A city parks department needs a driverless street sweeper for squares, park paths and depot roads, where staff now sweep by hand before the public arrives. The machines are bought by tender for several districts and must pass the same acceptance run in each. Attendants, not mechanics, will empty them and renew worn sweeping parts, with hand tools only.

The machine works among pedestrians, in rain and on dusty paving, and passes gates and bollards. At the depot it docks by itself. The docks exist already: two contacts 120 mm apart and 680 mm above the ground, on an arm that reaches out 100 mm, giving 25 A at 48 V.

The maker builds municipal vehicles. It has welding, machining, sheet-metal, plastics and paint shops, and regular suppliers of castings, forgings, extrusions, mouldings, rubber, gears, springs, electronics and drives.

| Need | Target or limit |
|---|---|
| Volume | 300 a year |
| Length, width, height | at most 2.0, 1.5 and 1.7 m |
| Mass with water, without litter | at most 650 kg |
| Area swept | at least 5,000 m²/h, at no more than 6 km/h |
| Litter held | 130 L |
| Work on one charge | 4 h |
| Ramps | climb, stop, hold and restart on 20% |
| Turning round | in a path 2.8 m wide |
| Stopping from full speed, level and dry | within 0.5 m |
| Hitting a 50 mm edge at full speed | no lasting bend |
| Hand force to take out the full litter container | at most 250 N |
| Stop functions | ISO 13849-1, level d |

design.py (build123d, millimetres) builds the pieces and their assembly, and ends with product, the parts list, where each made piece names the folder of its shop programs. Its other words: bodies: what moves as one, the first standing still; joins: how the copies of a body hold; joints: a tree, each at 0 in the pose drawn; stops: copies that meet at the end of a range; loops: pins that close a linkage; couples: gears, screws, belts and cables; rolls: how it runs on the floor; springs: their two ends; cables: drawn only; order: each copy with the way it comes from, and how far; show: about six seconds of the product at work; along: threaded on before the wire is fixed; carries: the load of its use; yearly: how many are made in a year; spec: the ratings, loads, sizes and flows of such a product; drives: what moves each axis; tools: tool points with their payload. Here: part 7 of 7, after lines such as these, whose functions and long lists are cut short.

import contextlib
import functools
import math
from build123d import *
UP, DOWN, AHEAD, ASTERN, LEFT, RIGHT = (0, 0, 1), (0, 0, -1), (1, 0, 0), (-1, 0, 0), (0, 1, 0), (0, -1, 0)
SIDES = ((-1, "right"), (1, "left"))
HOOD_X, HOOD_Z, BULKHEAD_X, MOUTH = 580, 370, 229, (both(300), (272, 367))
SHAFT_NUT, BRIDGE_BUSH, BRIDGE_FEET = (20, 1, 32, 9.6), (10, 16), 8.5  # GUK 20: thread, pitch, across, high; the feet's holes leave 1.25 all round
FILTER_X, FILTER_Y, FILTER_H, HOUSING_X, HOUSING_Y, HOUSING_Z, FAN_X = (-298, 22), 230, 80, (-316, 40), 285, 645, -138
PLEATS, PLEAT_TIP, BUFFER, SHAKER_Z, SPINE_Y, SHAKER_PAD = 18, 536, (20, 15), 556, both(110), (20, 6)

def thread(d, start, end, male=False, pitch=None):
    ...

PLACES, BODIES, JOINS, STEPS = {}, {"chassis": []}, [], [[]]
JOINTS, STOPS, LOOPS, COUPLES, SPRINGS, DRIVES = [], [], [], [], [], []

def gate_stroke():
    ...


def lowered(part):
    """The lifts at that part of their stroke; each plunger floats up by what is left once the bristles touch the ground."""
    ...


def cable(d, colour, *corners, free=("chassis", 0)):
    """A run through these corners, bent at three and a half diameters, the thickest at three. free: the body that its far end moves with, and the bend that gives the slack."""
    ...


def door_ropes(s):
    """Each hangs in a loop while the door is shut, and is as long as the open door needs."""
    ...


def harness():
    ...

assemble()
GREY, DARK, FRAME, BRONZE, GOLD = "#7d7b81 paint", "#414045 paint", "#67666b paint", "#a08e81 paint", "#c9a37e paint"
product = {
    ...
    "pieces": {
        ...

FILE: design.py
        "Buffer": {"bought": "rubber buffer 20 x 15, M6 stud and M6 bush, 45 Shore A", "finish": "black rubber", "grams": 14, "threads": [thread(6, (0, 0, 0), (0, 0, -6), True), thread(6, (0, 0, BUFFER[1]), (0, 0, BUFFER[1] - 6))]},
        "Shaker": {"bought": "vibration motor 24 V 30 W 3000 rpm", "finish": "#9a9ca0 paint", "grams": 900},
        "Shaker weight": {"bought": "vibration motor 24 V 30 W 3000 rpm", "finish": "stainless steel", "grams": 130},
        "Filter housing": {"folder": "filter_housing", "material": "mild steel S235", "finish": FRAME},
        "Blower": {"bought": "centrifugal blower with brushless motor 48 V 350 W 2500 rpm and its driver, CAN with a 120 ohm terminator", "finish": "#9a9ca0 paint", "grams": 4200},
        "Impeller": {"bought": "centrifugal blower with brushless motor 48 V 350 W 2500 rpm and its driver, CAN with a 120 ohm terminator", "finish": "aluminium", "grams": 1100},
        "Battery": {"bought": "lithium iron phosphate battery 48 V 125 Ah with management board, protection and thermistors, steel case", "finish": "#27486e paint", "grams": 69000},
        "Strap": {"folder": "strap", "material": "mild steel S235", "finish": FRAME},
        "Water tank": {"folder": "water_tank", "material": "HDPE", "finish": "#e6e6df plastic"},
        "Filler cap": {"bought": "vented push-in cap for a hole of 36, rubber", "finish": "black rubber", "material": "rubber", "grams": 40},
        "Tank outlet": {"bought": "rubber tank outlet with strainer, 16 hole, hose 8", "finish": "black rubber", "material": "rubber", "grams": 30},
        "Level switch": {"bought": "float switch 24 V 0.1 A in its push-in rubber seal, for a hole of 16", "finish": "black rubber", "material": "rubber", "grams": 25},
        "Pump": {"bought": "diaphragm pump 24 V 15 W, 0.5 L/min, with built-in bypass valve at 5 bar, for continuous duty", "finish": "#1e1e21 plastic", "grams": 620},
        "Water valve": {"bought": "solenoid valve 24 V 5 W, normally shut, one inlet and two outlets", "finish": "#1e1e21 plastic", "grams": 140},
        "Nozzle": {"bought": "bulkhead mist nozzle M10 x 1, 0.1 L/min at 5 bar, push-in for hose 6", "finish": "chrome", "grams": 25, "threads": [thread(10, (0, 0, 0), (0, 0, -11), True, 1)]},
        "Door rope eye": {"bought": "swaged eye for M6 on a stainless wire rope of 3", "finish": "stainless steel", "grams": 8},
        "Frame rope eye": {"bought": "swaged eye for M8 on a stainless wire rope of 3", "finish": "stainless steel", "grams": 8},
        "Control box": {"folder": "control_box", "material": "mild steel S235", "finish": FRAME},
        "Box lid": {"folder": "box_lid", "material": "mild steel S235", "finish": FRAME},
        "Lid gasket": {"folder": "lid_gasket", "material": "foam", "finish": "#303030 foam"},
        "Cable entry": {"bought": "membrane cable entry plate IP65, 30 ways for cables of 3 to 13", "finish": "black rubber", "material": "rubber EPDM", "grams": 70},
        "Isolator": {"bought": "battery isolator switch 48 V 150 A, 22 mm mounting", "finish": "#d0202a plastic", "grams": 220, "threads": [thread(22, (0, 0, 0), (0, 0, 16), True, 1)]},
        "Controller board": {"folder": "controller_board", "material": "FR4", "finish": "green"},
        "Traction driver": {"bought": "dual servo driver 48 V, 2 x 60 A peak, CAN, safe torque off, two brake outputs with their own 24 V input", "finish": "#9a9ca0 paint", "grams": 1500},
        "Roller driver": {"bought": "brushless driver 48 V 40 A peak, CAN", "finish": "#9a9ca0 paint", "grams": 750},
        "Steering driver": {"bought": "servo driver 48 V 15 A peak, CAN", "finish": "#9a9ca0 paint", "grams": 350},
        "Brush driver": {"bought": "brushless driver 48 V 6 A peak, CAN", "finish": "#9a9ca0 paint", "grams": 180},
        "Converter 24 V": {"bought": "isolated converter 48 V to 24 V 15 A with remote on/off", "finish": "aluminium", "grams": 550},
        "Converter 12 V": {"bought": "isolated converter 48 V to 12 V 15 A with remote on/off", "finish": "aluminium", "grams": 550},
        "Safety relay": {"bought": "programmable safety relay 24 V 4 W, eight two-channel inputs, safety edge and watchdog inputs, monitored reset, three contact pairs 10 A", "finish": "#e5c020 plastic", "grams": 220},
        "Contactor": {"bought": "contactor 48 V 150 A with precharge, coil 24 V", "finish": "#1e1e21 plastic", "grams": 450},
        "Charge diode": {"bought": "ideal diode 80 V 50 A with its own fuse 40 A", "finish": "aluminium", "grams": 180},
        "Main fuse": {"bought": "fuse 125 A 80 V in its holder", "finish": "#1e1e21 plastic", "grams": 130},
        "Distribution block": {"bought": "fused distribution block 48 V 150 A, two poles, with switched and unswitched ways", "finish": "#1e1e21 plastic", "grams": 420},
        "End washer": {"bought": "washer ISO 7094 for M5", "finish": "stainless steel", "grams": 3.6},
        "Wide washer M5": {"bought": "washer ISO 7093 for M5", "finish": "stainless steel", "grams": 1.5},
        "Wide washer M6": {"bought": "washer ISO 7093 for M6", "finish": "stainless steel", "grams": 2.7},
        "Wide washer M8": {"bought": "washer ISO 7093 for M8", "finish": "stainless steel", "grams": 6},
        "Wide washer M10": {"bought": "washer ISO 7093 for M10", "finish": "stainless steel", "grams": 12},
        "Washer M20": {"bought": "ISO7089 M20", "finish": "blackened steel"},
        "Shaft nut": {"bought": "self-locking shaft nut GUK M20 x 1, 32 x 9.6", "finish": "zinc steel", "grams": 24, "threads": [thread(SHAFT_NUT[0], (0, 0, 0), (0, 0, SHAFT_NUT[3]), False, SHAFT_NUT[1])]},
        "Washer M4": {"bought": "ISO7089 M4"},
        "Lock washer": {"bought": "wedge-lock washer pair DIN 25201 for M8", "finish": "zinc steel", "grams": 1.5},
        "Lock nut M4": {"bought": "ISO10511 M4"},
        "Lock nut M5": {"bought": "ISO7040 M5"},
        "Lock nut M8": {"bought": "ISO7040 M8"},
        "Barrel nut": {"bought": "panel nut M19 x 1", "finish": "stainless steel", "grams": 5, "threads": [thread(19, (0, 0, 0), (0, 0, 4), False, 1)]},
        "Nozzle nut": {"bought": "panel nut M10 x 1, stainless", "finish": "stainless steel", "grams": 3, "threads": [thread(10, (0, 0, 0), (0, 0, 4), False, 1)]},
        "Panel nut": {"bought": "panel nut M22 x 1", "finish": "#1e1e21 plastic", "grams": 4, "threads": [thread(22, (0, 0, 0), (0, 0, 5), False, 1)]},
        "Switch nut": {"bought": "panel nut M12 x 1, stainless", "finish": "stainless steel", "grams": 4, "threads": [thread(12, (0, 0, 0), (0, 0, 4), False, 1)]},
        "Wheel bolt": {"bought": "ISO4017 M12x20", "finish": "blackened steel"},
        "Collet screw": {"bought": "ISO4026 M4x5"},
        "Clinch nut M4": {"bought": "CLINCH M4"},
        "Clinch nut M5": {"bought": "CLINCH M5"},
        "Clinch nut M6": {"bought": "CLINCH M6"},
        "Standoff": {"bought": "STANDOFF M3x14"},
        "Guard pin": {"bought": "dowel pin ISO 8735 12 m6 x 65 with a pulling thread M6, stainless", "finish": "stainless steel", "grams": 55},
        "Hinge pin": {"bought": "coiled spring pin ISO 8750 6 x 55, stainless", "finish": "stainless steel", "grams": 8},
        "Drive lug": {"bought": "coiled spring pin ISO 8750 8 x 20, stainless", "finish": "stainless steel", "grams": 5},
        "Wheel bearing inner": {"bought": "sealed ball bearing 6206 2RS, 30 x 62 x 16", "finish": "stainless steel", "grams": 70},
        "Wheel bearing outer": {"bought": "sealed ball bearing 6206 2RS, 30 x 62 x 16", "finish": "stainless steel", "grams": 130},
        "Bearing inner": {"bought": "sealed ball bearing 6205 2RS, 25 x 52 x 15", "finish": "stainless steel", "grams": 45},
        "Bearing outer": {"bought": "sealed ball bearing 6205 2RS, 25 x 52 x 15", "finish": "stainless steel", "grams": 85},
        "Roller bearing inner": {"bought": "sealed double-row ball bearing 3205 2RS, 25 x 52 x 20.6", "finish": "stainless steel", "grams": 65},
        "Roller bearing outer": {"bought": "sealed double-row ball bearing 3205 2RS, 25 x 52 x 20.6", "finish": "stainless steel", "grams": 115},
        "Lip seal": {"bought": "shaft seal 40 x 55 x 7, rubber NBR", "finish": "black rubber", "material": "rubber", "grams": 12},
        "Head seal": {"bought": "shaft seal 55 x 75 x 8, rubber NBR", "finish": "black rubber", "material": "rubber", "grams": 24},
        "Shaft bush": {"bought": "flanged bronze bush 20 x 24", "finish": "brass", "grams": 15},
        "Shim pack": {"bought": "shim rings DIN 988 20 x 28, stainless, a pack of 7 mm", "finish": "stainless steel", "grams": 16},
        "Hub shims": {"bought": "shim rings DIN 988 50 x 62, a pack of 2.9 mm", "finish": "stainless steel", "grams": 24},
        "Arm bush": {"bought": "flanged bronze bush 16 x 20 x 16", "finish": "brass", "grams": 15},
        "Bridge bush": {"bought": "flanged bronze bush 10 x 16 x 6", "finish": "brass", "grams": 9},
        "Key 8x56": {"bought": "key DIN 6885 8 x 7 x 56", "finish": "stainless steel", "grams": 24},
        "Key 8x40": {"bought": "key DIN 6885 8 x 7 x 40", "finish": "stainless steel", "grams": 17},
        "Key 8x28": {"bought": "key DIN 6885 8 x 7 x 28", "finish": "stainless steel", "grams": 12},
        "Key 8x20": {"bought": "key DIN 6885 8 x 7 x 20", "finish": "stainless steel", "grams": 8},
        "Key 8x22": {"bought": "key DIN 6885 8 x 7 x 22", "finish": "stainless steel", "grams": 9},
        "Key 6x20": {"bought": "key DIN 6885 6 x 6 x 20", "finish": "stainless steel", "grams": 5},
        "Key 5x18": {"bought": "key DIN 6885 5 x 5 x 18", "finish": "stainless steel", "grams": 3},
        "Deck grommet": {"bought": "rubber grommet 24 x 30, wall 6", "finish": "black rubber", "material": "rubber", "grams": 4},
        "Tower grommet": {"bought": "rubber grommet 8 x 12, wall 6", "finish": "black rubber", "material": "rubber", "grams": 1},
        "Sill grommet": {"bought": "rubber grommet 12 x 16, wall 2", "finish": "black rubber", "material": "rubber", "grams": 1},
        "Lead grommet": {"bought": "rubber grommet 4.5 x 22, wall 2", "finish": "black rubber", "material": "rubber", "grams": 3},
        "Cover grommet": {"bought": "rubber grommet 24 x 30, wall 3", "finish": "black rubber", "material": "rubber", "grams": 3},
        "Cap screw M6x16": {"bought": "ISO4762 M6x16"},
        "Cap screw M10x30": {"bought": "ISO4762 M10x30"},
        "Button screw M6x10": {"bought": "ISO7380 M6x10", "finish": "blackened steel"},
        "Cap screw M10x25": {"bought": "ISO4762 M10x25"},
        "Button screw M5x12": {"bought": "ISO7380 M5x12", "finish": "blackened steel"},
        "Button screw M4x6": {"bought": "ISO7380 M4x6", "finish": "blackened steel"},
        "Button screw M6x8": {"bought": "ISO7380 M6x8", "finish": "blackened steel"},
        "Button screw M8x16": {"bought": "ISO7380 M8x16", "finish": "blackened steel"},
        "Button screw M10x20": {"bought": "ISO7380 M10x20", "finish": "blackened steel"},
        "Button screw M6x16": {"bought": "ISO7380 M6x16", "finish": "blackened steel"},
        "Cap screw M6x80": {"bought": "ISO4762 M6x80"},
        "Button screw M5x10": {"bought": "ISO7380 M5x10", "finish": "blackened steel"},
        "Button screw M5x20": {"bought": "ISO7380 M5x20", "finish": "blackened steel"},
        "Button screw M6x14": {"bought": "ISO7380 M6x14", "finish": "blackened steel"},
        "Button screw M6x12": {"bought": "ISO7380 M6x12", "finish": "blackened steel"},
        "Cap screw M6x12": {"bought": "ISO4762 M6x12"},
        "Button screw M3x6": {"bought": "ISO7380 M3x6", "finish": "blackened steel"},
        "Button screw M4x10": {"bought": "ISO7380 M4x10", "finish": "blackened steel"},
        "Cap screw M8x60": {"bought": "ISO4762 M8x60"},
        "Button screw M5x8": {"bought": "ISO7380 M5x8", "finish": "blackened steel"},
        "Cap screw M4x12": {"bought": "ISO4762 M4x12"},
        "Cap screw M4x16": {"bought": "ISO4762 M4x16"},
        "Cap screw M8x50": {"bought": "ISO4762 M8x50"},
        "Button screw M3x8": {"bought": "ISO7380 M3x8", "finish": "blackened steel"},
        "Button screw M6x20": {"bought": "ISO7380 M6x20", "finish": "blackened steel"},
        "Button screw M6x40": {"bought": "ISO7380 M6x40", "finish": "blackened steel"},
        "Cap screw M4x10": {"bought": "ISO4762 M4x10"},
        "Cap screw M8x16": {"bought": "ISO4762 M8x16"},
        "Cap screw M8x100": {"bought": "ISO4762 M8x100"},
        "Cap screw M5x55": {"bought": "ISO4762 M5x55"},
        "Cap screw M5x35": {"bought": "ISO4762 M5x35"},
        "Cap screw M4x30": {"bought": "ISO4762 M4x30"},
        "Button screw M4x20": {"bought": "ISO7380 M4x20", "finish": "blackened steel"},
        "Button screw M3x12": {"bought": "ISO7380 M3x12", "finish": "blackened steel"},
    },
    "bodies": BODIES, "joins": JOINS, "joints": JOINTS, "stops": STOPS, "loops": LOOPS, "couples": COUPLES, "springs": SPRINGS, "drives": DRIVES, "order": STEPS[0],
    # 48 V from the battery (125 Ah, 125 A fuse, isolator, contactor, distribution block; single cores of 16 mm2 for 125 C). The block's fused ways feed: traction
    # driver (100 A, two cores of 16 mm2), 2 x 60 A peak to both drive motors (3 x 6 mm2), with their brakes and encoders; roller driver (40 A, two cores of
    # 10 mm2) to its motor (3 x 4 mm2); steering driver (15 A) to its motor and encoder; two brush drivers (7.5 A); fan (10 A) with its own driver.
    # The charging contacts feed 25 A through a fused diode, which keeps them dead. Both converters have a fused way ahead of the contactor, and run only while
    # the main key closes their remote inputs: with the key off nothing is supplied, and the contactor is open.
    # 24 V 15 A from the first converter: safety relay, which feeds the guard switches, and controller board 10 A. Its fused branches: head and side lamps (2 A), tail lamps
    # (0.5 A), sounder (0.5 A), three sonars with kingpin encoder (0.5 A), and logic (0.5 A) with mode key, level switch and CAN to drivers, fan, battery and computer. Behind
    # the relay's contacts: shaker (2.5 A), pump (2.5 A), valve (0.5 A), and the bridges of the three lifts and the flap, which limit their current to 2 A.
    # The CAN bus runs at 250 kbit/s from the board through the drivers to the fan, with 120 ohms at both these ends; battery, computer and kingpin encoder are stubs at the board.
    # The relay drops on either stop button, the corner sensors' protective field (500 all round, against 330 of braking and 120 of reaction at 1.2 m/s; 30 at the 0.1 m/s
    # of docking), the safety edge, an unlatched lower door, a bin that is not home or not latched, the pulled brake release, or a lost heartbeat, which the controller gives
    # only while the computer answers. It then opens the contactor, the traction driver's safe torque off, the brakes' supply and the 24 V of those drives, until the reset
    # button is pressed. A dry tank or a full bin ends the sweeping, and sends the machine home.
    # 12 V 15 A from the second converter: tower fan; computer, which feeds screen and cameras; router, which feeds lidar, corner sensors and antenna.
    "cables": harness() + [cable(3, "steel", *corners, free=(f"{side} door", -3)) for s, side in SIDES for corners in door_ropes(s)],
    "rolls": {"along": list(AHEAD), "wheels": [["right wheel", "Rear tyre-1"], ["left wheel", "Rear tyre-2"], ["front wheel", "Front tyre-1"]]},
    "tools": [{"on": "Bin wrapper-1", "at": [-120, 0, 240], "payload_kg": 65}],
    "carries": [{"on": ["Bin wrapper-1"], "newtons": 650}],
    "show": [
        {"move": {**lowered(1), "right brush": 360, "left brush": 360, "roller": 720, "fan": 1080}, "seconds": 1.5},
        {"move": {"roll": 1200, "flap lift": gate_stroke(), "right brush": 1800, "left brush": 1800, "roller": 3600, "fan": 5400}, "seconds": 2.5, "steady": True},
        {"move": {"steering": 45, "flap lift": 0, "right brush": 2160, "left brush": 2160, "roller": 4320, "fan": 6480}, "seconds": 0.7},
        {"move": {"steering": -45, "right brush": 2520, "left brush": 2520, "roller": 5040, "fan": 7560}, "seconds": 1},
        {"move": {"steering": 0, **lowered(0), "shaker": 1440}, "seconds": 1}],
    "spec": {"size": [1790, 1330, 1496], "grams": 574000, "volts": 48, "watts": 1200, "run_hours": 4,
             "flows": [{"of": "air", "in": [BULKHEAD_X + 20, 0, sum(MOUTH[1]) / 2], "out": [FAN_X - 155, 100, HOUSING_Z + 60]}]},
}
